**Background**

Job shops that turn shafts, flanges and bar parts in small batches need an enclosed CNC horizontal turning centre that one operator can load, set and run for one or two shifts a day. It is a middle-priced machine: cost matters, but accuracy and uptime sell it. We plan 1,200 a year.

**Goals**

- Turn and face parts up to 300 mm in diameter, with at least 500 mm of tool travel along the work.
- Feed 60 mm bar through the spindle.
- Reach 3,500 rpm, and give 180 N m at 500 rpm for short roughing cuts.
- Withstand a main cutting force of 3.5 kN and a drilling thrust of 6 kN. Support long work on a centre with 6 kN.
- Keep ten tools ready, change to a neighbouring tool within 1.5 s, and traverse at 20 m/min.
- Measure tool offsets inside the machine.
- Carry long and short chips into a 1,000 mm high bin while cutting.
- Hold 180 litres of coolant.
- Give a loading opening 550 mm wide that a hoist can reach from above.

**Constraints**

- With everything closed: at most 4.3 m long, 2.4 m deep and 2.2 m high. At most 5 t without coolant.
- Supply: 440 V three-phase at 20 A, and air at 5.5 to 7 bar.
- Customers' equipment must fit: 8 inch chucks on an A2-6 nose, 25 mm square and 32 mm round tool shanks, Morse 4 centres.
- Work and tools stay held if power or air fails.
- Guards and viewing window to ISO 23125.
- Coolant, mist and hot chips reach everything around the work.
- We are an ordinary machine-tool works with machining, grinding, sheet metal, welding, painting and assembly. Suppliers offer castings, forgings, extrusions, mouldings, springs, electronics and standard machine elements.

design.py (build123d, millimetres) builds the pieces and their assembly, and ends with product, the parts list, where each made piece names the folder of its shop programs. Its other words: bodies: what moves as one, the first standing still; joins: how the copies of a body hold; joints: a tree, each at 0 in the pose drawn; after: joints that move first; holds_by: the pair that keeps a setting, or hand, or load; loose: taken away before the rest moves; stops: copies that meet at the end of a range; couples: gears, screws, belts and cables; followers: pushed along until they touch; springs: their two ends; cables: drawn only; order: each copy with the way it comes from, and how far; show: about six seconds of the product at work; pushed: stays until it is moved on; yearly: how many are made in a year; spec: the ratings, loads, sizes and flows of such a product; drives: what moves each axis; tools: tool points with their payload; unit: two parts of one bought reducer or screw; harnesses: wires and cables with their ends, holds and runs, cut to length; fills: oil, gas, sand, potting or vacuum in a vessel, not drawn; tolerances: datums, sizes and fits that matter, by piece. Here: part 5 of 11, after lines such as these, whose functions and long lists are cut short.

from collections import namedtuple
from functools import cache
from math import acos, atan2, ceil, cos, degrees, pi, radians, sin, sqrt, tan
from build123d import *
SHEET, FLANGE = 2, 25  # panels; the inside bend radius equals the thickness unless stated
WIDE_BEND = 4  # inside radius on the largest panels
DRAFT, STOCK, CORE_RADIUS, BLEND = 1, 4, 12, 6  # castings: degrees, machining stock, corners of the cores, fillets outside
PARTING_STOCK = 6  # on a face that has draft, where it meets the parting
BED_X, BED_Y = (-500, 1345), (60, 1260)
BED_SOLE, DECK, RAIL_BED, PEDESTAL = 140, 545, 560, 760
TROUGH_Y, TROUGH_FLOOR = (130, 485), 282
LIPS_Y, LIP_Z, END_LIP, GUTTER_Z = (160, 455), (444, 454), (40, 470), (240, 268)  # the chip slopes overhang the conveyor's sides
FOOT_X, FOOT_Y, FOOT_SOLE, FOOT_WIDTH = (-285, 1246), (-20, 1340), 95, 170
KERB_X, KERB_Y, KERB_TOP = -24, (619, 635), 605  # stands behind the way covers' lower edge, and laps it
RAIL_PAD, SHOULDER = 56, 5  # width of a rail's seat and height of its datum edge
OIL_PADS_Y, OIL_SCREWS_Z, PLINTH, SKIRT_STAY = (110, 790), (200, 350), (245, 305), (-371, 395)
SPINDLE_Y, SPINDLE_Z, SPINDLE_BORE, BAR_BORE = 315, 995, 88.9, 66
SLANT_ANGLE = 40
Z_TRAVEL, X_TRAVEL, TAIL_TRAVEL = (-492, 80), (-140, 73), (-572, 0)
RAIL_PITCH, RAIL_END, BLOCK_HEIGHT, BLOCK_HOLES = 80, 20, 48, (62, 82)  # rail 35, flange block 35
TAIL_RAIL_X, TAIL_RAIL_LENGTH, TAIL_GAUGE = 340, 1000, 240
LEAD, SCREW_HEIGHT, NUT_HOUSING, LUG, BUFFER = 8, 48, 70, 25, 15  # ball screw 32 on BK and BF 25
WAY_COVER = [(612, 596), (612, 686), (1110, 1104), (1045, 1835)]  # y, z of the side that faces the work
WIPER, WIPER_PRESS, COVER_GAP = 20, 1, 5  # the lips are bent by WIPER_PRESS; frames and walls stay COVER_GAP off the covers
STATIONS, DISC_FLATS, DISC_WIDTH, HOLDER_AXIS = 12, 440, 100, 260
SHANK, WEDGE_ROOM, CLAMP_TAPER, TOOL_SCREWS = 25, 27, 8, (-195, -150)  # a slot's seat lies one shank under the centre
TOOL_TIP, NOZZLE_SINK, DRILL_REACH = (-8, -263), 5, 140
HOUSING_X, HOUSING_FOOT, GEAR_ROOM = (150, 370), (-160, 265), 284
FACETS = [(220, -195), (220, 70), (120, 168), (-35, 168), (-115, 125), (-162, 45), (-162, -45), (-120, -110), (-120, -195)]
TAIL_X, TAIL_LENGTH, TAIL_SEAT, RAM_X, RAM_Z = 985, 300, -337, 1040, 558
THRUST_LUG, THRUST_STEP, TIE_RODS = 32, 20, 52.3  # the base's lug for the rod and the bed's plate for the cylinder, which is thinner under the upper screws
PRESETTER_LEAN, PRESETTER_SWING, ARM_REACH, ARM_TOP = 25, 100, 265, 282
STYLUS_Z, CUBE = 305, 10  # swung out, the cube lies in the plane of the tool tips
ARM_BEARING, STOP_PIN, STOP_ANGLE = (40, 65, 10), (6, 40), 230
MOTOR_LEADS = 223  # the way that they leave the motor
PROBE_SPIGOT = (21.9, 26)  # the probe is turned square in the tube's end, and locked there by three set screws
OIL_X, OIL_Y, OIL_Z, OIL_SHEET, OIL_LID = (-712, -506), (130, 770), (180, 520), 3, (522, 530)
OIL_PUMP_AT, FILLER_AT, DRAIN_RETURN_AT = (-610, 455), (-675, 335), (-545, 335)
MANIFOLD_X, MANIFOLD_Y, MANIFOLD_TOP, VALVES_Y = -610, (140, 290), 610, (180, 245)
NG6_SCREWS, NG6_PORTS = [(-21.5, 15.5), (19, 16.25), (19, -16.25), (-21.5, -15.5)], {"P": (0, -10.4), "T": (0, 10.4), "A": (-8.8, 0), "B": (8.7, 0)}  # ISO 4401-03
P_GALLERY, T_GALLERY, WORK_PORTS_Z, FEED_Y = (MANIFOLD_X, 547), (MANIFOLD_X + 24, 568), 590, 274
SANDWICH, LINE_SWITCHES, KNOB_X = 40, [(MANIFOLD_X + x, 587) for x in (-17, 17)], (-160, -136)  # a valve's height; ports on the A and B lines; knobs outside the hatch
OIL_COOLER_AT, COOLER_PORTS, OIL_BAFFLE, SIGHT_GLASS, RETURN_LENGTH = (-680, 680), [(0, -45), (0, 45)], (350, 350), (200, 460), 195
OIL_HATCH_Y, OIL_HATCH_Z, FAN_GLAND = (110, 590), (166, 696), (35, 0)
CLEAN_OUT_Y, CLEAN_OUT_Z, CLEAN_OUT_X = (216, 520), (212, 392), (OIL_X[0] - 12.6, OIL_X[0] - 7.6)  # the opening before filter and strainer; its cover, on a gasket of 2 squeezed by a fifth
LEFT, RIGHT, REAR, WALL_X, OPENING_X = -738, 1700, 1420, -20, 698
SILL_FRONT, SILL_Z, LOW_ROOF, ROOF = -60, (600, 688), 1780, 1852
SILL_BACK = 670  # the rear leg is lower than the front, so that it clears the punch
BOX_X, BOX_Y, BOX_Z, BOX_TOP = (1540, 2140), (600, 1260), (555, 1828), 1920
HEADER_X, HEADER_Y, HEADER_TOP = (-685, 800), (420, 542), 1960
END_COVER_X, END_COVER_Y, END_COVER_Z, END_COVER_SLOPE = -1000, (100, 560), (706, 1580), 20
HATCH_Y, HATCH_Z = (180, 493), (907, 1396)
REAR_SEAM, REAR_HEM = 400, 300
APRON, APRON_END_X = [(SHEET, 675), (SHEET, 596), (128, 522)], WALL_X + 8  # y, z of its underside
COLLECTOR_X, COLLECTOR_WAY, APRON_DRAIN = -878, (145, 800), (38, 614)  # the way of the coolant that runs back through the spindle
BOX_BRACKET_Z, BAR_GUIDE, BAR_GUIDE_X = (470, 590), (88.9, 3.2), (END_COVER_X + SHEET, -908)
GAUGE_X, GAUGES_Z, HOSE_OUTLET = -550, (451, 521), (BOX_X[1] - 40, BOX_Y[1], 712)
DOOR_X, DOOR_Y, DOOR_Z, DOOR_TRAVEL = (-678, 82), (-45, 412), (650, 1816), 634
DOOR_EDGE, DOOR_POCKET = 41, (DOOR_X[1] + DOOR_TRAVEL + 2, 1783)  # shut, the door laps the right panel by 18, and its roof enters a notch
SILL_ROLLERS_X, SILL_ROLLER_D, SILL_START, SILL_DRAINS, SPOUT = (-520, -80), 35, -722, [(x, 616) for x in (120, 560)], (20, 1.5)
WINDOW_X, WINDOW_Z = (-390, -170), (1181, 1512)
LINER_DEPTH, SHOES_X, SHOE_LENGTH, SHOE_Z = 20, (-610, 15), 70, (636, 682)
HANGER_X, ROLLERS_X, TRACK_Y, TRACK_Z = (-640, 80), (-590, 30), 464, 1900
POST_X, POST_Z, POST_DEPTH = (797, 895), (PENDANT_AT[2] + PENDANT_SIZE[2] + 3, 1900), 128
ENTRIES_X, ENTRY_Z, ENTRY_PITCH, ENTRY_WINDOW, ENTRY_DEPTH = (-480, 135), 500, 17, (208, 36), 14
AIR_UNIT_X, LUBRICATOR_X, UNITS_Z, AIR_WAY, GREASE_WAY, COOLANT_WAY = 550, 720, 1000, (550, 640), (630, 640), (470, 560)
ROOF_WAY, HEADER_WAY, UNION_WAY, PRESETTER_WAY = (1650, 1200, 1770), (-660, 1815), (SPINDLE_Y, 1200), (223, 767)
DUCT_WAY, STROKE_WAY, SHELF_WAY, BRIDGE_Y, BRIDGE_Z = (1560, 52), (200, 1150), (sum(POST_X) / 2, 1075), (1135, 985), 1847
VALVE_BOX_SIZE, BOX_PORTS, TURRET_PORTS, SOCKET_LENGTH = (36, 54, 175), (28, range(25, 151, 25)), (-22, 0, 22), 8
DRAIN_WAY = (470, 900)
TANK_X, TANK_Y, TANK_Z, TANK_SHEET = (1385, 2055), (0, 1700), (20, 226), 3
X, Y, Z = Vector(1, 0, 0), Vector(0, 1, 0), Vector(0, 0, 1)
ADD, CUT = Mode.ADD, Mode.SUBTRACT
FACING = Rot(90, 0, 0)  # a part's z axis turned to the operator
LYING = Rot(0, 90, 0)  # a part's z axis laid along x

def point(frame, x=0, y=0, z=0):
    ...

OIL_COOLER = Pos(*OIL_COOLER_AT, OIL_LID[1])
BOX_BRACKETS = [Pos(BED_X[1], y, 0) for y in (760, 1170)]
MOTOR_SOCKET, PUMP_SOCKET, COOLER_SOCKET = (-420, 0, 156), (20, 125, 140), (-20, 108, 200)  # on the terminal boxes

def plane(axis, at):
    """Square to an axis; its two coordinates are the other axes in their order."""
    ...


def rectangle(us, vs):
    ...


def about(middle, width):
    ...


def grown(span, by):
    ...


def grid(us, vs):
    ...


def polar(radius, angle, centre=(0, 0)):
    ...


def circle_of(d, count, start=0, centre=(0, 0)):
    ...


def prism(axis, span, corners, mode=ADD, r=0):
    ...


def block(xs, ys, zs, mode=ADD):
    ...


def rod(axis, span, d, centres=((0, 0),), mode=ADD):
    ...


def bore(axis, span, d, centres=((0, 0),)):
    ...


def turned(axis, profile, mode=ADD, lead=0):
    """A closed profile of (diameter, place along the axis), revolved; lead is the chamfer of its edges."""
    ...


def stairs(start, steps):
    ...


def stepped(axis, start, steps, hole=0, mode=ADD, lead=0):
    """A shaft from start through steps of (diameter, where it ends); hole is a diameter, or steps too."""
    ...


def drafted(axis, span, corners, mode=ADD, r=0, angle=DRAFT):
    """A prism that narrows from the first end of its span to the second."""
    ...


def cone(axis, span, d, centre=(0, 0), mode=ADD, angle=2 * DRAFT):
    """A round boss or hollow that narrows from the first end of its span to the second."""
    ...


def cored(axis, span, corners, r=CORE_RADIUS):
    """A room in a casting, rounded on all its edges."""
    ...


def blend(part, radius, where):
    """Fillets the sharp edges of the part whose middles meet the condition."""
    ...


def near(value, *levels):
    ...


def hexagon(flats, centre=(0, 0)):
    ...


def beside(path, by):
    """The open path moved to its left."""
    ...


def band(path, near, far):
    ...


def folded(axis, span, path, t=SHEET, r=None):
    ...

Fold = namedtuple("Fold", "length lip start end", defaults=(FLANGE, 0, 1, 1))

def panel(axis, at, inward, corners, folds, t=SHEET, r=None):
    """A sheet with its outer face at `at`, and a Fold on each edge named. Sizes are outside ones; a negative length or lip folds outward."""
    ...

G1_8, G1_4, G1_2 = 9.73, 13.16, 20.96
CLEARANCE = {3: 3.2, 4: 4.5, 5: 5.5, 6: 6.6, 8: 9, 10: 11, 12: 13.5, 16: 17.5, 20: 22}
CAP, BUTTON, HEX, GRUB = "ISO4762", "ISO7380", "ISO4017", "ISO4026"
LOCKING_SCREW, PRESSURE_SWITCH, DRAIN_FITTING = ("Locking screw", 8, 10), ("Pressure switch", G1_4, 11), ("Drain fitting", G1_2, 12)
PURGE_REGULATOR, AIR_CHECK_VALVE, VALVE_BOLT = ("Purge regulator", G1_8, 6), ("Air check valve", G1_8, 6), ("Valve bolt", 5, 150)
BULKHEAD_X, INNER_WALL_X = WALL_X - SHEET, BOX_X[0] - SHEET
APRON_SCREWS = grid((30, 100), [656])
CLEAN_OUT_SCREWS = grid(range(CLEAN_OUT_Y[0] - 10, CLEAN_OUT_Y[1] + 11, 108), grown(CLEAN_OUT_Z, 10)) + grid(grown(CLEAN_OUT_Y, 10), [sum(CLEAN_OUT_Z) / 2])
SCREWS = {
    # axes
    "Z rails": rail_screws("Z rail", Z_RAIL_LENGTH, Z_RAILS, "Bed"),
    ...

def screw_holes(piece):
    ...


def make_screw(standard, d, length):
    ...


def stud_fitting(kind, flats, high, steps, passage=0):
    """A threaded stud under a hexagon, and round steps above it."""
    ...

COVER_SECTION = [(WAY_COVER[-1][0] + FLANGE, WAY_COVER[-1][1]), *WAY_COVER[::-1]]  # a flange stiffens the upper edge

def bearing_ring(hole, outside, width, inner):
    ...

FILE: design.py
def make_turret_cover():
    with BuildPart() as part:
        folded("x", (HOUSING_X[1], 596), FACETS)
        screw_holes("Turret cover")
    return part.part


def make_turret_cover_end():
    with BuildPart() as part:
        prism("x", (596, 596 + SHEET), FACETS, r=2 * SHEET)
    return part.part


HOLDER_X, HOLDER_BORE = (5, DISC_WIDTH), 32
HOLDER_SECTION = [(-DISC_FLATS / 2 - out, z) for out, z in ((0, -55), (0, 55), (32, 55), (75, 22), (75, -22), (32, -55))]


def make_boring_holder():
    with BuildPart() as part:
        prism("x", HOLDER_X, HOLDER_SECTION)
        bore("x", HOLDER_X, HOLDER_BORE, [(-HOLDER_AXIS, 0)])
        chamfer(part.edges().filter_by(GeomType.CIRCLE), 1)
        screw_holes("Boring holder")
    return part.part


def round_shank():
    """Shank 32 with a flat for the set screw."""
    rod("x", (5, 85), 31.98)
    block((25, 85), (-17, -15), about(0, 20), CUT)


def make_drill_chuck():
    """A twist drill in a collet, whose nut has six spanner slots."""
    with BuildSketch(plane("x", -DRILL_REACH - 1)) as flutes, PolarLocations(6.5, 2):
        Circle(4.5)
    with BuildPart() as part:
        turned("x", [(0, -DRILL_REACH), (16, 5 - DRILL_REACH), (16, -65), (44, -65), (50, -61), (50, -42), (45, -42), (45, 5), (0, 5)])
        round_shank()
        add([Solid.extrude_linear_with_rotation(flute, (-DRILL_REACH - 1, 0, 0), 66 * X, 260) for flute in flutes.sketch.faces()], mode=CUT)
        with BuildSketch(plane("x", -65)), PolarLocations(24, 6):
            Rectangle(8, 6)
        extrude(amount=10, mode=CUT)
    return part.part


def make_boring_bar():
    with BuildPart() as part:
        stepped("x", -55, [(10, -3), (40, 5)])
        prism("z", (0, 6), rectangle((-55, -42), about(0, 12)), CUT)
        round_shank()
    return part.part


def make_turning_tool():
    """Shank 25 square with a CNMG 12 insert, whose tip lies at the shank's height."""
    (x, y), heel = TOOL_TIP, -125
    with BuildPart() as part:
        prism("z", (-SHANK, -2), [(SHANK, heel), (0, heel), (0, y + 30), (x + 1, y + 22), (x + 1, y + 2), (SHANK, y + 12)])
        block((0, SHANK), (y + 30, heel), (-2, 0))
        prism("z", (-2, 0), [(x, y), (x + 12.5, y + 2), (x + 14, y + 14.5), (x + 1.5, y + 12.5)])
    return part.part


def on_taper(x):
    """Where clamp and gib meet."""
    return (x, 5 + x * tan(radians(CLAMP_TAPER)))


CLAMP_X, CLAMP_SPAN = (0, SHANK - 2), (-216, -128)
CLAMP_SECTION = [*map(on_taper, CLAMP_X), *grid(CLAMP_X[::-1], [WEDGE_ROOM])]
GIB_HEIGHT, GIB_EARS = 12, grown(CLAMP_SPAN, 0.1)


def make_tool_clamp():
    """A wedge, flush with the disc's face: two screws draw it into the slot, where it clamps gib and shank on their seat."""
    with BuildPart() as part:
        prism("y", CLAMP_SPAN, CLAMP_SECTION)
        screw_holes("Tool clamp")
    return part.part


def make_tool_gib():
    """Its ears keep it on the clamp."""
    with BuildPart() as part:
        block((0, SHANK), grown(CLAMP_SPAN, 4), (0, GIB_HEIGHT))
        prism("y", GIB_EARS, [on_taper(0), on_taper(SHANK), (SHANK, GIB_HEIGHT), (0, GIB_HEIGHT)], CUT)
    return part.part


# ---------------------------------------------------------------- tailstock
BASE_SOLE, BASE_WIDTH, BASE_LUG, BASE_WINDOW = RAIL_BED + BLOCK_HEIGHT - SPINDLE_Z, 356, (20 - THRUST_LUG, 20), ((70, 230), about(0, 60))
BASE_PADS = [(-BASE_WIDTH / 2 - 10, 50 - TAIL_GAUGE / 2), (TAIL_GAUGE / 2 - 54, BASE_WIDTH / 2 + 10)]  # the front blocks lie against the edge of theirs
LUG_TIP, LUG_ROOT, BASE_PARTING = RAM_Z - SPINDLE_Z - 20, BASE_SOLE - SHOULDER - 3, TAIL_SEAT + 3
BASE_FACES = [
    ("+z", ((-30, TAIL_LENGTH + 20), about(0, BASE_WIDTH + 20), (TAIL_SEAT, TAIL_SEAT + 10))),
    *[("-z", ((-30, TAIL_LENGTH + 20), ys, (BASE_SOLE - 10, BASE_SOLE))) for ys in BASE_PADS],
    *[(side, (xs, about(0, 110), (LUG_TIP - 10, LUG_ROOT))) for side, xs in (("-x", (BASE_LUG[0] - 10, BASE_LUG[0])), ("+x", (BASE_LUG[1], 30)))],
]


def tailstock_base_casting():
    under = BASE_SOLE - SHOULDER
    with BuildPart() as casting:
        drafted("z", (BASE_PARTING, under), rectangle((BASE_LUG[0] - 6, TAIL_LENGTH), about(0, BASE_WIDTH + 1)), r=22)
        with BuildPart():
            drafted("z", (under, LUG_TIP), rectangle(grown(BASE_LUG, 4), about(0, 100)))
            prism("x", grown(BASE_LUG, 10), [(-45, under), (-22, LUG_TIP, 8), (22, LUG_TIP, 8), (45, under)], Mode.INTERSECT)
        drafted("z", (under, BASE_SOLE + 25), rectangle((50, TAIL_LENGTH - 25), about(0, 96)), CUT, 20, 2)
        blend(casting, BLEND, lambda p: near(p.Z, BASE_SOLE + 25))
        drafted("z", (BASE_SOLE + 25, BASE_PARTING), rectangle(*BASE_WINDOW), CUT, 12, 2)  # drains the body
    return casting.part


def make_tailstock_base():
    with BuildPart() as part:
        add(tailstock_base_casting())
        for _, box in BASE_FACES:
            block(*box, CUT)
        screw_holes("Tailstock base")
    return part.part


QUILL_SEAT, QUILL_LEAD, BODY_CORE = (70, (10, 150)), (70.5, (10, 13)), 62
BODY_ROOM = ((36, TAIL_LENGTH - 58), about(0, 140))
BODY_FACES = [("-z", ((-20, TAIL_LENGTH + 20), about(0, BASE_WIDTH), (TAIL_SEAT - 20, TAIL_SEAT))), ("-x", ((-20, QUILL_SEAT[1][0]), about(0, 160), (-70, 90)))]


@cache
def tailstock_body_outside():
    """Parted upright through the quill's axis, with a scoop over each screw."""
    half = [(165, TAIL_SEAT - 20), (165, TAIL_SEAT + 45, 15), (70, -70, 30), (70, 30, 15), (33, 69, 15)]
    side_view = [*grid((12, TAIL_LENGTH - 8), [TAIL_SEAT - PARTING_STOCK]), (TAIL_LENGTH - 8, -200, 40), (TAIL_LENGTH - 53, 90), (12, 90)]
    with BuildPart(mode=Mode.PRIVATE) as scoop:
        prism("z", (0, 300), [(-31, -32, 29), (31, -32, 29), (34, 60), (-34, 60)])
        fillet(scoop.faces().sort_by(Axis.Z)[0].edges().sort_by(Axis.Y)[:-1], 5)
    with BuildPart() as body:
        for side in (-1, 1):
            drafted("y", (0, 170 * side), side_view)
        prism("x", (0, TAIL_LENGTH), half + [(0, 70)] + [(-p[0], *p[1:]) for p in half[::-1]], Mode.INTERSECT)
        turned("x", [(0, 5), (118, 7), (126, 16), (0, 16)])
        add([Pos(x, 0, TAIL_SEAT + 43) * Rot(0, 0, turn) * Pos(0, 125, 0) * Rot(-1.5, 0, 0) * scoop.part for x, turn in grid((70, 230), (0, 180))], mode=CUT)
    return body.part


@cache
def tailstock_body_casting():
    xs, (front, back) = BODY_ROOM
    with BuildPart() as casting:
        add(tailstock_body_outside())
        cored("x", xs, [(front, TAIL_SEAT - 40), (back, TAIL_SEAT - 40), (66, -130), (42, -58), (-42, -58), (-66, -130)])
        cored("x", about(TAIL_LENGTH / 2, 52), [(-138, TAIL_SEAT + 24), (138, TAIL_SEAT + 24), (138, TAIL_SEAT + 50), (60, -120), (-60, -120), (-138, TAIL_SEAT + 50)], 8)
        bore("x", (0, TAIL_LENGTH), BODY_CORE)
    return casting.part


def make_tailstock_body():
    """A sling goes through its bore."""
    with BuildPart() as part:
        add(tailstock_body_casting())
        for _, box in BODY_FACES:
            block(*box, CUT)
        for d, span in (QUILL_SEAT, QUILL_LEAD):
            bore("x", span, d)
        screw_holes("Tailstock body")
    return part.part


QUILL_SOCKET, QUILL_SHANK, QUILL_BORE = [(31.267, -85), (31.267 - 118 * 0.0519, 33)], (69.98, (10, 145)), 23


def make_quill():
    """MT4 socket."""
    (d, (flange, end)), (mouth, floor) = QUILL_SHANK, QUILL_SOCKET
    with BuildPart() as part:
        turned("x", [mouth, (48, mouth[1]), (70, -22), (70, -10), (110, -10), (110, flange), (d, flange), (d, end), (QUILL_BORE, end), (QUILL_BORE, floor[1], 0), floor], lead=0.5)
        screw_holes("Quill")
    return part.part


def make_tailstock_cylinder():
    stroke = -TAIL_TRAVEL[0]
    with BuildPart() as part:
        for span in ((0, 45), (stroke + 53, stroke + 83)):
            prism("x", span, rectangle(about(0, 75), about(0, 75)), r=5)
        rod("x", (45, stroke + 53), 60)
        rod("x", (45, stroke + 53), 10, grid(about(0, TIE_RODS), about(0, TIE_RODS)))
        rod("x", (45, stroke + 53), 10, [(0, -32)])  # leads the oil to the rod's side
        stepped("x", 0, [(22.1, 40), (50.1, stroke + 70)], mode=CUT)
        screw_holes("Tailstock cylinder")
    return part.part


def make_tailstock_rod():
    stroke = -TAIL_TRAVEL[0]
    with BuildPart() as part:
        stepped("x", TAIL_X + 20 - RAM_X, [(22, stroke + 40), (50, stroke + 70)])
        screw_holes("Tailstock rod")
    return part.part


def make_position_sensor():
    """Lies along the cylinder, under its cover, and reads the piston's magnet."""
    with BuildPart() as part:
        block((18, 648), (37.5, 40.5), about(0, 24))
        prism("x", (38, 628), rectangle((37.5, 52), about(0, 30)), r=3)
        screw_holes("Position sensor")
    return part.part


def make_cylinder_cover():
    with BuildPart() as part:
        folded("x", (15, 651), [(56, -30), (56, 24), (40, 39.5), (-40, 39.5), (-56, 24), (-56, -30)])
        screw_holes("Cylinder cover")
    return part.part


def make_cylinder_end_shield():
    with BuildPart() as part:
        prism("x", (651, 651 + SHEET), [(-100, -30), (-40, -30), (-40, 37.5), (40, 37.5), (40, -30), (100, -30), (100, 80), (45, 135), (-45, 135), (-100, 80)])
    return part.part


def make_rail_guard():
    with BuildPart() as part:
        folded("x", (0, TAIL_RAIL_LENGTH), [(-18, 6), (-30, 2), (-30, -28)])
        screw_holes("Rail guard")
    return part.part


# ---------------------------------------------------------------- hydraulic power pack
LID_OUTLINE, GASKET_WINDOW, LID_RADIUS = rectangle((OIL_X[0] - 6, OIL_X[1] + 5), grown(OIL_Y, 25)), rectangle(grown(OIL_X, -6), grown(OIL_Y, -6)), 8
CLEAN_OUT, CLEAN_OUT_RIM = rectangle(CLEAN_OUT_Y, CLEAN_OUT_Z), rectangle(grown(CLEAN_OUT_Y, 20), grown(CLEAN_OUT_Z, 20))


def make_oil_tank():
    (front, back), (floor, top) = OIL_Y, OIL_Z
    rim = top - OIL_SHEET
    with BuildPart() as part:
        folded("x", OIL_X, [(front - 25, rim), (front, rim), (front, floor), (back, floor), (back, rim), (back + 25, rim)], OIL_SHEET)
        screw_holes("Oil tank")
    return part.part


def make_oil_tank_back():
    with BuildPart() as part:
        prism("x", (OIL_X[1], BED_X[0]), rectangle(grown(OIL_PADS_Y, 20), (OIL_Z[0] - 6, OIL_Z[1])), r=5)
        screw_holes("Oil tank back")
    return part.part


def make_oil_tank_front():
    with BuildPart() as part:
        prism("x", (OIL_X[0] - 6, OIL_X[0]), rectangle(grown(OIL_Y, 6), (OIL_Z[0] - 6, OIL_Z[1])), r=5)
        prism("x", (OIL_X[0] - 6, OIL_X[0]), CLEAN_OUT, CUT, LID_RADIUS)
        screw_holes("Oil tank front")
    return part.part


def make_clean_out_cover():
    """Lies behind the oil hatch; with the oil drained, return filter and strainer unscrew and come out here."""
    with BuildPart() as part:
        prism("x", CLEAN_OUT_X, CLEAN_OUT_RIM, r=LID_RADIUS)
        screw_holes("Clean out cover")
    return part.part


def make_clean_out_gasket():
    span = (OIL_X[0] - 8, OIL_X[0] - 6)
    with BuildPart() as part:
        prism("x", span, CLEAN_OUT_RIM, r=LID_RADIUS)
        prism("x", span, CLEAN_OUT, CUT, LID_RADIUS)
        bore("x", span, CLEARANCE[6], CLEAN_OUT_SCREWS)
    return part.part


def make_lid_gasket():
    with BuildPart() as part:
        prism("z", (OIL_Z[1], OIL_LID[0]), LID_OUTLINE, r=LID_RADIUS)
        prism("z", (OIL_Z[1], OIL_LID[0]), GASKET_WINDOW, CUT, LID_RADIUS)
        screw_holes("Lid gasket")
    return part.part


def make_oil_tank_lid():
    with BuildPart() as part:
        prism("z", OIL_LID, LID_OUTLINE, r=LID_RADIUS)
        bore("z", OIL_LID, 131, [OIL_PUMP_AT])
        bore("z", OIL_LID, 13, [tuple(point(OIL_COOLER, *at))[:2] for at in COOLER_PORTS])
        prism("z", OIL_LID, rectangle((P_GALLERY[0] - 14, T_GALLERY[0] + 14), about(FEED_Y, 28)), CUT, 14)
        screw_holes("Oil tank lid")
    return part.part


def make_oil_pump():
    """An upright motor IEC 90 B5, with the bell housing and the vane pump under its flange."""
    with BuildPart() as part:
        stepped("z", 0, [(200, 12), (130, 58), (158, 245), (178, 300)], lead=3)
        prism("z", (66, 240), [polar(r, a + da) for a in range(0, 360, 20) for r, da in ((77, -2), (88, -1), (88, 1), (77, 2))])
        prism("y", (70, 125), rectangle(about(0, 90), (110, 200)), r=8)
        turned("z", [(0, 0), (130, 0), (130, -10), (100, -95), (0, -95)])
        prism("z", (-200, -95), rectangle(about(0, 84), about(0, 96)), r=20)
        rod("y", (48, 62), 24, [(0, -130)])
        rod("y", (PUMP_SOCKET[1], PUMP_SOCKET[1] + SOCKET_LENGTH), 23, [PUMP_SOCKET[::2]])  # M23
        rod("z", (COOLER_SOCKET[2], COOLER_SOCKET[2] + SOCKET_LENGTH), 12, [COOLER_SOCKET[:2]])  # M12, for the cooler's fan
        screw_holes("Oil pump")
    return part.part


def make_suction_strainer():
    with BuildPart() as part:
        stud_fitting(SCREWS["strainer"].kind, 30, 14, [(64, 20), (60, 104), (64, 110)])
        bore("z", (-14, 100), 14)
    return part.part


def make_filler_breather():
    with BuildPart() as part:
        stud_fitting(SCREWS["filler"].kind, 27, 10, [(22, 16), (46, 46)])
        bore("z", (-12, 40), 14)
    return part.part


def make_sight_glass():
    with BuildPart() as part:
        stud_fitting(SCREWS["sight glass"].kind, 27, 8, [(18, 10)])
    return part.part


def make_drain_plug():
    with BuildPart() as part:
        stepped("z", -9, [(G1_2, 0), (26, 4)], lead=0.6)
        prism("z", (-3, 4), hexagon(10), CUT)
    return part.part


def make_return_pipe():
    """Ends under the oil's level, in the return filter."""
    with BuildPart() as part:
        stud_fitting(SCREWS["manifold return"].kind, 19, 22, [(12, RETURN_LENGTH), (G1_4, RETURN_LENGTH + 11)], 9)
    return part.part


def make_return_filter():
    with BuildPart() as part:
        stepped("z", 0, [(24, 14), (52, 110)], lead=1)
        stepped("z", 0, [(G1_4, 13), (9, 100)], mode=CUT)
    return part.part


def make_oil_baffle():
    """A weir between the returns and the strainer; its cut corners let the tank drain."""
    (left, right), (y, top), floor = OIL_X, OIL_BAFFLE, OIL_Z[0] + OIL_SHEET
    with BuildPart() as part:
        prism("y", (y, y + OIL_SHEET), [(left + 15, floor), (right - 15, floor), (right, floor + 15), (right, top), (left, top), (left, floor + 15)])
    return part.part


def make_oil_cooler():
    """Cools the pump's case drain; its fan blows out through the side panel, and so airs the spindle motor's room."""
    with BuildPart() as part:
        block(about(0, 40), about(0, 182), (0, 4))
        prism("x", (-48, 16), rectangle(about(0, 150), (4, 184)), r=6)
        prism("x", (16, 54), rectangle(about(0, 120), about(94, 120)), r=8)
        bore("x", (48, 54), 112, [(0, 94)])
        rod("z", (154, 164), 12, [FAN_GLAND])
        for at, length in zip(COOLER_PORTS, (40, 200)):
            rod("z", (-length, 0), 12, [at])
        screw_holes("Oil cooler")
    return part.part


def make_pressure_switch():
    with BuildPart() as part:
        stud_fitting(PRESSURE_SWITCH, 24, 14, [(23, 42), (14, 54)])
    return part.part


def make_manifold():
    """Two NG6 subplate faces: the chuck's in front, the tailstock's behind."""
    with BuildPart() as part:
        block(about(MANIFOLD_X, 80), MANIFOLD_Y, (OIL_LID[1], MANIFOLD_TOP))
        screw_holes("Manifold")
    return part.part


def sandwich_plate(name):
    """The body of an NG6 sandwich valve."""
    block(about(0, 90), about(0, 46), (0, SANDWICH))
    bore("z", (0, SANDWICH), 7, NG6_PORTS.values())
    screw_holes(name)


def make_reducing_valve():
    """Its setting knob stands outside the oil hatch."""
    with BuildPart() as part:
        sandwich_plate("Reducing valve")
        rod("x", (KNOB_X[1], -45), 30, [(0, SANDWICH / 2)])
        prism("x", KNOB_X, circle_of(36, 8, 22.5, (0, SANDWICH / 2)), r=3)
    return part.part


def make_holding_valve():
    """Two pilot-operated checks shut the tailstock's oil in when pump or power fails."""
    with BuildPart() as part:
        sandwich_plate("Holding valve")
        for span in ((-52, -45), (45, 52)):
            prism("x", span, hexagon(22, (0, SANDWICH / 2)))
    return part.part


def make_throttle_valve():
    """Meters the tailstock to 20 mm/s; its solenoid opens the bypass for rapids, with the door shut."""
    with BuildPart() as part:
        sandwich_plate("Throttle valve")
        rod("x", (-75, -45), 18, [(0, SANDWICH / 2)])
        rod("x", (45, 100), 36, [(0, SANDWICH / 2)])
    return part.part


def make_valve_bolt():
    return make_screw(CAP, *VALVE_BOLT[1:])


def make_directional_valve():
    """NG6 valve with two solenoids and their plugs."""
    with BuildPart() as part:
        block(about(0, 68), about(0, 46), (40, 88))
        for side in (-1, 1):
            rod("x", (34 * side, 90 * side), 44, [(0, 65)])
            rod("x", (90 * side, 102 * side), 26, [(0, 65)])
            prism("z", (82, 116), rectangle(about(58 * side, 28), about(0, 28)), r=3)
        bore("z", (40, 52), 7, NG6_PORTS.values())
        screw_holes("Directional valve")
    return part.part


def make_gauge_union():
    """G1/4 female, on the gauge's stud."""
    with BuildPart() as part:
        prism("z", (-10, 0), hexagon(17))
        rod("z", (-24, -10), 10)
        stepped("z", -24, [(3, -5), (G1_4, 0)], mode=CUT)
    return part.part


# ---------------------------------------------------------------- presetter
PRESETTER_FOOT = [(133, 705), (158, 690), (270, 615), (545, 600), (545, 635), (380, 745), (215, 795.5, 8), (176, 825), (133, 825)]
PRESETTER_STEP, STEP_HEIGHT = [(60, 583), (117, 583), (257, 949), (60, 949)], 8


def make_presetter_plate():
    """With the cover over the motor's cable."""
    with BuildPart() as part:
        prism("x", (WALL_X, WALL_X + 18), PRESETTER_FOOT)
        prism("x", (WALL_X + STEP_HEIGHT, WALL_X + 18), PRESETTER_STEP, CUT)
        screw_holes("Presetter plate")
    return part.part


PRESETTER_SECTION, PRESETTER_DEPTH, MOTOR_POCKET = [(-92, -48), (42, -48, 36), (42, 48, 36), (-92, 48)], 105, (60.1, 85)
ARM_SEAT, ARM_JOURNAL = ARM_BEARING[1] - 0.02, ARM_BEARING[0] + 0.01


def make_presetter_housing():
    with BuildPart() as part:
        prism("z", (-PRESETTER_DEPTH, 0), PRESETTER_SECTION)
        bore("z", (-MOTOR_POCKET[1], 0), MOTOR_POCKET[0])
        bore("z", (-ARM_BEARING[2], 0), ARM_SEAT)
        cone("z", (0, -1), ARM_SEAT + 1, mode=CUT, angle=45)
        screw_holes("Presetter housing")
    return part.part


def make_presetter_motor_case():
    with BuildPart() as part:
        rod("z", (-85, -12), 60)
        stepped("z", -52, [(36.1, -20), (14.1, -12)], mode=CUT)
        with Locations(Rot(0, 0, MOTOR_LEADS) * Pos(30, 0, -12)):
            Box(16, 10, 40, mode=CUT)  # its leads lie here while it slides in
        screw_holes("Presetter motor case")
    return part.part


def make_presetter_motor_shaft():
    with BuildPart() as part:
        stepped("z", -51.95, [(36, -20.05), (14, 28)], 6)
        block((-8, -6), about(0, 14), (4, 28), CUT)
    return part.part


HUB_BORE = (14.02, 36)

def make_presetter_hub():
    """Runs in its own bearing; the motor drives its pin against one of the housing's two posts and locks it there."""
    journal = stairs(-ARM_BEARING[2], [(ARM_JOURNAL, 0), (46, 1)])
    with BuildPart() as part:
        turned("z", [(HUB_BORE[0], -ARM_BEARING[2]), *journal, (60, 1), (60, 66), (56, 68), (0, 68), (0, HUB_BORE[1]), HUB_BORE], lead=0.5)
        screw_holes("Presetter hub")
    return part.part


def make_arm_bearing_inner():
    return bearing_ring(*ARM_BEARING, True)


def make_arm_bearing_outer():
    return bearing_ring(*ARM_BEARING, False)


def make_stop_pin():
    with BuildPart() as part:
        stepped("z", 0, [STOP_PIN], lead=0.5)
    return part.part


def make_arm_switch():
    """Sees the hub's pin when it lies at a post: one switch for out, one for parked."""
    with BuildPart() as part:
        stepped("z", -14, [(6.5, 2.8)], lead=0.3)
    return part.part


ARM_PATH, ARM_RADIUS, ARM_TUBE = [(22, 30), (ARM_REACH, 30), (ARM_REACH, ARM_TOP)], 195, (32, 5)  # radius


def make_presetter_arm():
    """A tube, through which the probe's lead runs."""
    (start, height), (d, wall) = ARM_PATH[0], ARM_TUBE
    with BuildPart() as part:
        with BuildLine(Plane.XZ):
            FilletPolyline(*ARM_PATH, radius=ARM_RADIUS)
        with BuildSketch(Plane.YZ.offset(start)):
            with Locations((0, height)):
                Circle(d / 2)
                Circle(d / 2 - wall, mode=CUT)
        sweep()
        screw_holes("Presetter arm")
    return part.part


def make_touch_probe():
    """Swung out, the stylus points at the turret and the cube's faces are square to both axes."""
    axis, tip = (0, STYLUS_Z), ARM_REACH + 52
    with BuildPart() as part:
        prism("z", (ARM_TOP, ARM_TOP + 54), rectangle(about(ARM_REACH, 46), about(0, 44)), r=8)
        rod("x", (ARM_REACH - 75, ARM_REACH - 20), 30, [axis])
        rod("x", (ARM_REACH, tip - CUBE), 5, [axis])
        prism("x", (tip - CUBE, tip), circle_of(CUBE / cos(pi / 4), 4, SLANT_ANGLE + PRESETTER_LEAN + 45, axis))
        rod("z", (ARM_TOP - PROBE_SPIGOT[1], ARM_TOP), PROBE_SPIGOT[0], [(ARM_REACH, 0)])
    return part.part


DOCK_SECTION, DOCK_Y = [(WALL_X, 1120), (WALL_X + 30, 1120), (WALL_X + 30, 1205, 7), (WALL_X + 48, 1205), (WALL_X + 48, 1218), (WALL_X, 1218)], (112, 170)


def make_probe_dock():
    """Shields the parked probe from chips."""
    with BuildPart() as part:
        prism("y", DOCK_Y, DOCK_SECTION)
        screw_holes("Probe dock")
    return part.part


# ---------------------------------------------------------------- enclosure
GROMMETS = {  # in the middle of each sheet
    "Inner wall": [Pos(INNER_WALL_X + 1, *ROOF_WAY[1:]) * LYING],
    "Rear box": [Pos(ROOF_WAY[0], BOX_Y[0] + 1, ROOF_WAY[2]) * FACING],
    "Right roof": [Pos(*DUCT_WAY, ROOF - 1)],
    "Right front panel": [Pos(SHELF_WAY[0], 1, SHELF_WAY[1]) * FACING],
    "Header beam": [Pos(HEADER_WAY[0], HEADER_Y[1] - 1, HEADER_WAY[1]) * FACING],
    "Left side panel": [Pos(LEFT + 1, *way) * LYING for way in (UNION_WAY, DRAIN_WAY, COLLECTOR_WAY, STROKE_WAY)],
    "Right rear panel": [Pos(x, REAR - 1, z) * FACING for x, z in (AIR_WAY, GREASE_WAY, COOLANT_WAY)],
}


def grommet_holes(piece):
    with Locations(*GROMMETS[piece]):
        Cylinder(16, 2 * SHEET, mode=CUT)


def entry_slots():
    for x in ENTRIES_X:
        prism("y", about(REAR, 2 * SHEET), rectangle(about(x, ENTRY_WINDOW[0]), about(ENTRY_Z, ENTRY_WINDOW[1])), CUT, 4)


def make_floor_pan():
    """Shuts the belt's room from below and catches oil."""
    with BuildPart() as part:
        panel("z", BED_SOLE - SHEET, 1, rectangle((LEFT + SHEET, BED_X[0]), (87, BED_Y[1])), {0: Fold(), 1: Fold(), 2: Fold(158), 3: Fold()})
        screw_holes("Floor pan")
    return part.part


def make_skirt():
    left, hem, top = LEFT + SHEET, BED_SOLE - SHEET, SILL_Z[0]
    notch, step = about(FOOT_X[0], FOOT_WIDTH + 10), FOOT_X[1] - FOOT_WIDTH / 2 - 8
    corners = [(left, hem), (notch[0], hem), (notch[0], 252), (notch[1], 252), (notch[1], hem), (step, hem), (step, 238), (RIGHT, 238), (RIGHT, top), (left, top)]
    with BuildPart() as part:
        panel("y", 0, 1, corners, {0: Fold(85), 4: Fold(85), 7: Fold(112), 8: Fold(-45, end=12), 9: Fold()}, r=WIDE_BEND)
        prism("y", (0, SHEET), rectangle(about(GAUGE_X, 120), (398, 556)), CUT, 22)
        prism("x", (RIGHT - SHEET, RIGHT), rectangle((34, 72), (310, 490)), CUT, 6)  # vent beside the conveyor
        screw_holes("Skirt")
    return part.part


def make_gauge_bracket():
    with BuildPart() as part:
        folded("z", (360, 565), [(GAUGE_X + x, y) for x, y in ((-92, SHEET), (-66, SHEET), (-66, 32), (66, 32), (66, SHEET), (92, SHEET))])
        bore("y", (32, 32 + SHEET), 13.5, grid([GAUGE_X], GAUGES_Z))
        screw_holes("Gauge bracket")
    return part.part


def make_pressure_gauge():
    """G1/4 male at the back."""
    with BuildPart() as part:
        turned("z", [(0, -12), (13.16, -12), (13.16, 0), (62, 0), (62, 26), (68, 27), (68, 33), (60, 34), (59, 31), (0, 31)])
        prism("z", (31, 32), [(-4, -6), (18, 18), (-6, -4)])
    return part.part


def make_sill():
    low, high = SILL_Z
    with BuildPart() as part:
        folded("x", (SILL_START, RIGHT + 17), [(DOOR_Y[0] - 1, high), (SILL_FRONT, high), (SILL_FRONT, low), (0, low), (0, SILL_BACK)], r=WIDE_BEND)
        screw_holes("Sill")
    return part.part


def make_sill_end():
    with BuildPart() as part:
        panel("x", RIGHT + 19, -1, rectangle((SILL_FRONT, 85), SILL_Z), {1: Fold(18.5), 2: Fold(18.5, end=61)})
        block((RIGHT + 17, RIGHT + 19), (SILL_FRONT, -1), (SILL_Z[1] - 6, SILL_Z[1]))
    return part.part


def make_sill_plug():
    """Shuts the end at which the door goes in."""
    with BuildPart() as part:
        prism("x", (SILL_START, SILL_START + 12), rectangle((SILL_FRONT + SHEET, -SHEET), (SILL_Z[0] + SHEET, SILL_BACK)), r=WIDE_BEND)
    return part.part


def make_sill_spout():
    """Leads what drips off the door back onto the chip apron."""
    d, wall = SPOUT
    with BuildPart() as part:
        stepped("y", -SHEET, [(d, 18)], d - 2 * wall)
    return part.part


def make_left_front_panel():
    with BuildPart() as part:
        panel("y", 0, 1, rectangle((LEFT + SHEET, BULKHEAD_X), (SILL_Z[0] + 2, LOW_ROOF - SHEET)), {1: Fold(120, start=PEDESTAL - SILL_Z[0] + 5), 2: Fold(), 3: Fold()})
        screw_holes("Left front panel")
    return part.part


def make_right_front_panel():
    """Front and right side in one, with the opening behind the hatch."""
    low, high = SILL_Z[0] + 2, ROOF - SHEET
    corners = [(OPENING_X, low), (RIGHT, low), (RIGHT, high), (DOOR_POCKET[0], high), DOOR_POCKET, (OPENING_X, DOOR_POCKET[1])]
    with BuildPart() as part:
        panel("y", 0, 1, corners, {1: Fold(BOX_Y[0], FLANGE), 2: Fold(), 3: Fold(40, end=4), 5: Fold(40, end=80)}, r=WIDE_BEND)
        prism("x", (RIGHT - SHEET, RIGHT), rectangle(grown(HATCH_Y, -32), grown(HATCH_Z, -28)), CUT, 15)
        grommet_holes("Right front panel")
        screw_holes("Right front panel")
    return part.part


def make_side_hatch():
    with BuildPart() as part:
        panel("x", RIGHT, 1, rectangle(HATCH_Y, HATCH_Z), {0: Fold(12), 2: Fold(12)})
        screw_holes("Side hatch")
    return part.part


def make_conveyor_shroud():
    with BuildPart() as part:
        prism("x", (RIGHT - 2 * SHEET, RIGHT - SHEET), [(116, 500), (495, 500), (495, 440), (560, 440), (560, 775), (116, 775)], r=4)
        screw_holes("Conveyor shroud")
    return part.part


APRON_SLOPE = degrees(atan2(APRON[2][1] - APRON[1][1], APRON[2][0] - APRON[1][0]))


def make_chip_apron():
    with BuildPart() as part:
        folded("x", (WALL_X, RIGHT - 8), APRON)
        with Locations(Pos(WALL_X, *APRON[2]) * Rot(APRON_SLOPE, 0, 0)):  # clears the bed's pedestal
            Box(2 * (APRON_END_X - WALL_X), 180, 20, mode=CUT)
        screw_holes("Chip apron")
    return part.part


def make_apron_end():
    """Welded tight on the apron, and sealed to the bulkhead."""
    top, knee, lip = beside(APRON, SHEET)
    with BuildPart() as part:
        prism("x", (APRON_END_X, APRON_END_X + SHEET), [top, (*knee, SHEET), lip, (lip[0], top[1], 5)])
        bore("x", (APRON_END_X, APRON_END_X + SHEET), 22, [APRON_DRAIN])
        screw_holes("Apron end")
    return part.part


def make_apron_gasket():
    """Closed-cell foam, squeezed by about a quarter; its upper edge sheds the wall's coolant toward the trough."""
    (front, top), _, (back, _) = beside(APRON, SHEET)
    with BuildPart() as part:
        prism("x", (WALL_X - 1.5, APRON_END_X + 1.5), [(front, 642), (back, 642), (back, top - 8), (front, top)])
        bore("x", (WALL_X - 2, APRON_END_X + 2), 8, APRON_SCREWS)
    return part.part


def make_sill_seal():
    """Fills the slot between sill and apron across the door's opening."""
    with BuildPart() as part:
        block((WALL_X, OPENING_X), (-0.25, SHEET + 0.25), (SILL_BACK - 15, SILL_BACK))
    return part.part


PAN_LIP, PAN_KNEE, PAN_TOP = (472, 450), (BOX_Y[0], 556), 594
PAN_RIM_Y, PAN_RELIEF = KERB_Y[0] + SHEET, 3


def on_pan(y):
    """The place on the chip pan's slope."""
    return y, PAN_LIP[1] + (PAN_KNEE[1] - PAN_LIP[1]) * (y - PAN_LIP[0]) / (PAN_KNEE[0] - PAN_LIP[0])


def make_chip_pan():
    """From the bed to the inner wall its rim carries the kerb on, behind the way cover's lower edge."""
    relief = (BOX_X[0] - PAN_RELIEF, BOX_X[0])
    with BuildPart() as part:
        folded("x", (BED_X[1], relief[0]), [PAN_LIP, on_pan(PAN_RIM_Y), (PAN_RIM_Y, KERB_TOP)])
        folded("x", relief, [PAN_LIP, on_pan(BOX_Y[0] - PAN_RELIEF)])
        folded("x", (relief[1], RIGHT - 8), [PAN_LIP, PAN_KNEE, (BOX_Y[0], PAN_TOP)])
        screw_holes("Chip pan")
    return part.part


def make_bed_gutter():
    """Lies under the open ends of trough and drip tray, and reaches over the tank's screen."""
    low, high = GUTTER_Z
    with BuildPart() as part:
        panel("z", low, 1, rectangle((BED_X[1], TANK_X[0] + 45), (80, TROUGH_Y[1] + 12)), {k: Fold(high - low) for k in (0, 2, 3)})
        screw_holes("Bed gutter")
    return part.part


def make_bulkhead():
    edge = beside(WAY_COVER, COVER_GAP + 1)
    low, high = LOW_ROOF - 2 * SHEET - 1, ROOF - SHEET
    with BuildPart() as part:
        panel("x", WALL_X, -1, [(SHEET, 640), (edge[0][0], 640), edge[1], edge[2], (edge[3][0] - 1, high), (546, high), (546, low), (SHEET, low)], {4: Fold()})
        bore("x", (BULKHEAD_X, WALL_X), 262, [(SPINDLE_Y, SPINDLE_Z)])
        bore("x", (BULKHEAD_X, WALL_X), 12, [PRESETTER_WAY])
        screw_holes("Bulkhead")
    return part.part


def make_wall_ring():
    with BuildPart() as part:
        stepped("x", WALL_X, [(340, WALL_X + 8)], 252)
        screw_holes("Wall ring")
    return part.part


def make_inner_wall():
    with BuildPart() as part:
        panel("x", INNER_WALL_X, 1, rectangle((BOX_Y[0] + SHEET, REAR), (BOX_Z[0], ROOF - SHEET)), {2: Fold(-FLANGE, start=30), 3: Fold(start=50, end=205)})
        prism("x", (INNER_WALL_X, BOX_X[0]), band([(615, 592), (615, 688), *WAY_COVER[2:], (COVER_SECTION[0][0] + COVER_GAP, COVER_SECTION[0][1])], -SHEET - COVER_GAP, COVER_GAP), CUT)
        grommet_holes("Inner wall")
        screw_holes("Inner wall")
    return part.part


def make_left_side_panel():
    hem, low, high = BED_SOLE - SHEET, LOW_ROOF - SHEET, ROOF - SHEET
    with BuildPart() as part:
        panel("x", LEFT, 1, [(0, hem), (REAR, hem), (REAR, high), (546, high), (546, low), (0, low)], {2: Fold(start=30), 4: Fold(start=8, end=30)})
        bore("x", (LEFT, LEFT + SHEET), 232, [(SPINDLE_Y, SPINDLE_Z)])
        with Locations(*[(LEFT, y, z) for y, z in grid((720, 860), range(1200, 1460, 20)) + grid([OIL_COOLER_AT[1]], range(540, 710, 12))]):
            Box(3 * SHEET, 120, 6, mode=CUT)
        prism("x", (LEFT, LEFT + SHEET), rectangle(grown(OIL_HATCH_Y, -26), grown(OIL_HATCH_Z, -14)), CUT, 15)
        grommet_holes("Left side panel")
        screw_holes("Left side panel")
    return part.part


def make_oil_hatch():
    """Covers filler, drain plug and valves; the two pressure knobs stand through it, and the sight glass shows."""
    span = (LEFT - SHEET, LEFT)
    with BuildPart() as part:
        prism("x", span, rectangle(OIL_HATCH_Y, OIL_HATCH_Z), r=8)
        bore("x", span, 39, [*grid(VALVES_Y, [MANIFOLD_TOP + SANDWICH / 2]), SIGHT_GLASS])
        screw_holes("Oil hatch")
    return part.part


def end_cover_slope(drop=0):
    rise = (LEFT - END_COVER_X) * tan(radians(END_COVER_SLOPE))
    return [(END_COVER_X, END_COVER_Z[0] + rise - drop), (LEFT, END_COVER_Z[0] - drop)]


def make_end_cover():
    depth = LEFT - END_COVER_X
    with BuildPart() as part:
        panel("x", END_COVER_X, 1, rectangle(END_COVER_Y, (END_COVER_Z[0] - 5, END_COVER_Z[1])), {1: Fold(depth, -22), 2: Fold(depth), 3: Fold(depth, -22)})
        prism("y", grown(END_COVER_Y, 30), end_cover_slope() + end_cover_slope(150)[::-1], CUT)
        block((END_COVER_X, END_COVER_X + 2 * SHEET), END_COVER_Y, (0, END_COVER_Z[0] + depth * tan(radians(END_COVER_SLOPE))), CUT)
        block((LEFT - 2 * SHEET, LEFT), grown(END_COVER_Y, 30), (0, END_COVER_Z[0] + SHEET), CUT)
        bore("x", (END_COVER_X, END_COVER_X + SHEET), 80, [(SPINDLE_Y, SPINDLE_Z)])
        screw_holes("End cover")
    return part.part


def make_end_cover_floor():
    with BuildPart() as part:
        block((0, (LEFT - END_COVER_X) / cos(radians(END_COVER_SLOPE)) - 1), END_COVER_Y, (-SHEET, 0))
    return part.part


def make_bar_guide():
    """Leads bar stock from the cover to the drawtube, and keeps hands from the rotating cylinder."""
    d, wall = BAR_GUIDE
    with BuildPart() as part:
        stepped("x", BAR_GUIDE_X[0], [(d, BAR_GUIDE_X[1])], d - 2 * wall)
    return part.part


def make_left_rear_panel():
    with BuildPart() as part:
        panel("y", REAR, -1, rectangle((LEFT + SHEET, REAR_SEAM), (REAR_HEM, ROOF - SHEET)), {0: Fold(REAR - BED_Y[1], -28), 1: Fold(), 2: Fold(), 3: Fold()}, r=WIDE_BEND)
        entry_slots()
        screw_holes("Left rear panel")
    return part.part


def make_right_rear_panel():
    corners = [(REAR_SEAM, REAR_HEM), (BED_X[1], REAR_HEM), (BED_X[1], BOX_Z[0]), (INNER_WALL_X, BOX_Z[0]), (INNER_WALL_X, ROOF - SHEET), (REAR_SEAM, ROOF - SHEET)]
    with BuildPart() as part:
        panel("y", REAR, -1, corners, {0: Fold(REAR - BED_Y[1], -28), 3: Fold(), 4: Fold(), 5: Fold()}, r=WIDE_BEND)
        grommet_holes("Right rear panel")
        screw_holes("Right rear panel")
    return part.part


def make_low_roof():
    with BuildPart() as part:
        panel("z", LOW_ROOF, -1, rectangle((LEFT, WALL_X + SHEET), (0, HEADER_Y[1] - 2)), {1: Fold(46, end=23)})
        screw_holes("Low roof")
    return part.part


def make_rear_roof():
    step = HEADER_X[1] + 2
    with BuildPart() as part:
        panel("z", ROOF, -1, [(LEFT, HEADER_Y[1]), (step, HEADER_Y[1]), (step, BOX_Y[0]), (BOX_X[0], BOX_Y[0]), (BOX_X[0], REAR), (LEFT, REAR)], {0: Fold(70), 2: Fold(start=3, end=6)})
        bore("y", (HEADER_Y[1], HEADER_Y[1] + SHEET), 44, [HEADER_WAY])
        screw_holes("Rear roof")
    return part.part


def make_right_roof():
    step, edge = HEADER_X[1] + 2, RIGHT + SHEET
    corners = [(DOOR_POCKET[0], 0), (edge, 0), (edge, BOX_Y[0]), (step, BOX_Y[0]), (step, HEADER_Y[0] - 2), (DOOR_POCKET[0], HEADER_Y[0] - 2)]
    with BuildPart() as part:
        panel("z", ROOF, -1, corners, {1: Fold(24, start=20), 2: Fold(start=165), 5: Fold(ROOF - DOOR_POCKET[1], end=41)})
        grommet_holes("Right roof")
        screw_holes("Right roof")
    return part.part


def make_cable_duct():
    with BuildPart() as part:
        panel("z", ROOF + 33, -1, rectangle((POST_X[1], RIGHT + SHEET), (-2, 80)), {0: Fold(33), 1: Fold(33), 2: Fold(33, -22)})
        screw_holes("Cable duct")
    return part.part


def make_rear_box():
    (left, right), (front, back) = BOX_X, BOX_Y
    with BuildPart() as part:
        folded("z", BOX_Z, [(left, front), (right, front), (right, back), (left + SHEET, back), (left + SHEET, back + 28)])
        bore("y", (back - SHEET, back), 21.5, [HOSE_OUTLET[::2]])
        grommet_holes("Rear box")
        screw_holes("Rear box")
    return part.part


def make_box_floor():
    with BuildPart() as part:
        prism("z", (BOX_Z[0], BOX_Z[0] + SHEET), rectangle((BOX_X[0] + 4, BOX_X[1] - SHEET), grown(BOX_Y, -SHEET)), r=SHEET)
    return part.part


def make_box_cap():
    with BuildPart() as part:
        panel("z", BOX_TOP, -1, rectangle((BOX_X[0], BOX_X[1] - SHEET), grown(BOX_Y, -SHEET)), {0: Fold(118), 1: Fold(118), 2: Fold(118), 3: Fold(72)})
        screw_holes("Box cap")
    return part.part


def make_box_bracket():
    reach = INNER_WALL_X - BED_X[1]
    with BuildPart() as part:
        folded("z", BOX_BRACKET_Z, [(0, 55), (0, 0), (reach, 0), (reach, 55)], 4)
        screw_holes("Box bracket")
    return part.part


def make_rear_pan():
    """Shuts the room behind the way cover from below, and the end of the cables' corridor."""
    top, front = BOX_BRACKET_Z[1] + SHEET, PAN_RIM_Y + 1
    with BuildPart() as part:
        panel("z", top, -1, rectangle((BED_X[1], INNER_WALL_X), (front, REAR - SHEET)), {1: Fold(-FLANGE, start=40, end=24), 2: Fold(start=4, end=3), 3: Fold(top - REAR_HEM - 4, start=3)})
        block(about(BED_X[1], 10), (front, 1230), (REAR_HEM, DECK - 15), CUT)
        for at in BOX_BRACKETS:
            block(about(BED_X[1], 14), (at.position.Y - 1, at.position.Y + 60), (REAR_HEM, top), CUT)
        screw_holes("Rear pan")
    return part.part


def make_hose_elbow():
    """G1/2 male, for the coolant hose."""
    with BuildPart() as part:
        rod("y", (-12, 0), 20.96)
        prism("y", (0, 44), hexagon(27))
        rod("x", (0, 92), 20, [(30, 0)])
        bore("x", (0, 92), 13, [(30, 0)])
        bore("y", (-12, 34), 14)
    return part.part


def make_work_lamp():
    with BuildPart() as part:
        block(about(0, 440), about(0, 60), (-3, 0))
        prism("x", about(0, 390), [(-45, 0), (-45, -35, 15), (45, -35, 15), (45, 0)])
        rod("x", (195, 195 + SOCKET_LENGTH), 12, [(0, -22)])  # M12
        screw_holes("Work lamp")
    return part.part


# ---------------------------------------------------------------- door
def make_header_beam():
    front, back = HEADER_Y
    with BuildPart() as part:
        folded("x", HEADER_X, [(front, 1836), (front, LOW_ROOF), (back, LOW_ROOF), (back, HEADER_TOP - 5)])
        grommet_holes("Header beam")
        screw_holes("Header beam")
    return part.part


def make_header_cover():
    with BuildPart() as part:
        panel("z", HEADER_TOP, -1, rectangle(grown(HEADER_X, SHEET), (HEADER_Y[0], HEADER_Y[1] + SHEET)), {0: Fold(110), 1: Fold(106), 2: Fold(32), 3: Fold(106)})
        screw_holes("Header cover")
    return part.part


def make_track_post():
    with BuildPart() as part:
        block((-20, 0), (430, HEADER_Y[1] - SHEET), about(0, 50))
        screw_holes("Track post")
    return part.part


def make_door_track():
    with BuildPart() as part:
        block((HANGER_X[0] - BUFFER, HANGER_X[1] + DOOR_TRAVEL + BUFFER), about(TRACK_Y, 12), about(TRACK_Z, 40))
        screw_holes("Door track")
    return part.part


def make_door_hanger():
    with BuildPart() as part:
        folded("x", HANGER_X, [(370, DOOR_Z[1]), (406, DOOR_Z[1]), (406, 1841), (444, 1841), (444, 1948)], 4)
        screw_holes("Door hanger")
    return part.part


def make_door_roller():
    with BuildPart() as part:
        stepped("y", -28, [(10, -20), (16, -9), (30, -6.1), (24, 6.1), (30, 9)])
    return part.part


def make_door():
    with BuildPart() as part:
        panel("y", DOOR_Y[0], 1, rectangle(DOOR_X, DOOR_Z), {1: Fold(DOOR_EDGE), 2: Fold(12), 3: Fold(DOOR_EDGE)})
        panel("z", DOOR_Z[1], -1, rectangle(DOOR_X, (DOOR_Y[0] + 6, DOOR_Y[1])), {1: Fold(29, start=DOOR_EDGE - 5), 3: Fold(29, end=DOOR_EDGE - 5)})
        prism("y", (DOOR_Y[0], DOOR_Y[0] + SHEET), rectangle(WINDOW_X, WINDOW_Z), CUT, 22)
        screw_holes("Door")
    return part.part


def make_door_liner():
    """Clamps the pane against the door."""
    face = DOOR_Y[0] + SHEET + LINER_DEPTH
    with BuildPart() as part:
        panel("y", face, -1, rectangle(grown(DOOR_X, -24), (700, 1770)), {k: Fold(LINER_DEPTH) for k in range(4)})
        prism("y", (face - SHEET, face), rectangle(WINDOW_X, WINDOW_Z), CUT, 22)
        screw_holes("Door liner")
    return part.part


def make_liner_standoff():
    return clinch_standoff(4, 7.1, LINER_DEPTH)


SHOE_Y, SHOE_STEP, SHOE_SLIT = (SILL_FRONT + SHEET + 0.3, -SHEET - 0.3), (-12, 661), (DOOR_Y[0] - 0.5, DOOR_Y[0] + SHEET)


def make_door_shoe():
    """Straddles the door's lower edge and guides it in the sill, over the ends of its screws."""
    span = about(0, SHOE_LENGTH)
    with BuildPart() as part:
        block(span, SHOE_Y, SHOE_Z)
        block(span, (SHOE_STEP[0], 0), (SHOE_Z[0], SHOE_STEP[1]), CUT)
        block(span, SHOE_SLIT, (DOOR_Z[0], SHOE_Z[1]), CUT)
        screw_holes("Door shoe")
    return part.part


def make_roller_block():
    """About the axis of its roller, on the door's inner face."""
    with BuildPart() as part:
        block(about(0, 40), (0, 12), (-10, 60))
        screw_holes("Roller block")
    return part.part


def make_sill_roller():
    """Carries the door's front leaf on the floor of the sill."""
    with BuildPart() as part:
        stepped("y", -10.5, [(SILL_ROLLER_D, -1), (14, 0), (8, 11)], lead=0.5)
        prism("y", (-10.5, -6), hexagon(4), CUT)
    return part.part


def make_door_wiper():
    """Closes the gap between the door's edge and the panel."""
    with BuildPart() as part:
        block((0, 3), (-26, -0.5), (SILL_BACK + 4, LOW_ROOF))
    return part.part


PANE_RADIUS = 20
PANE, SEAL_RIM, SEAL_WINDOW = (rectangle(grown(WINDOW_X, lap), grown(WINDOW_Z, lap)) for lap in (35, 28, -2))
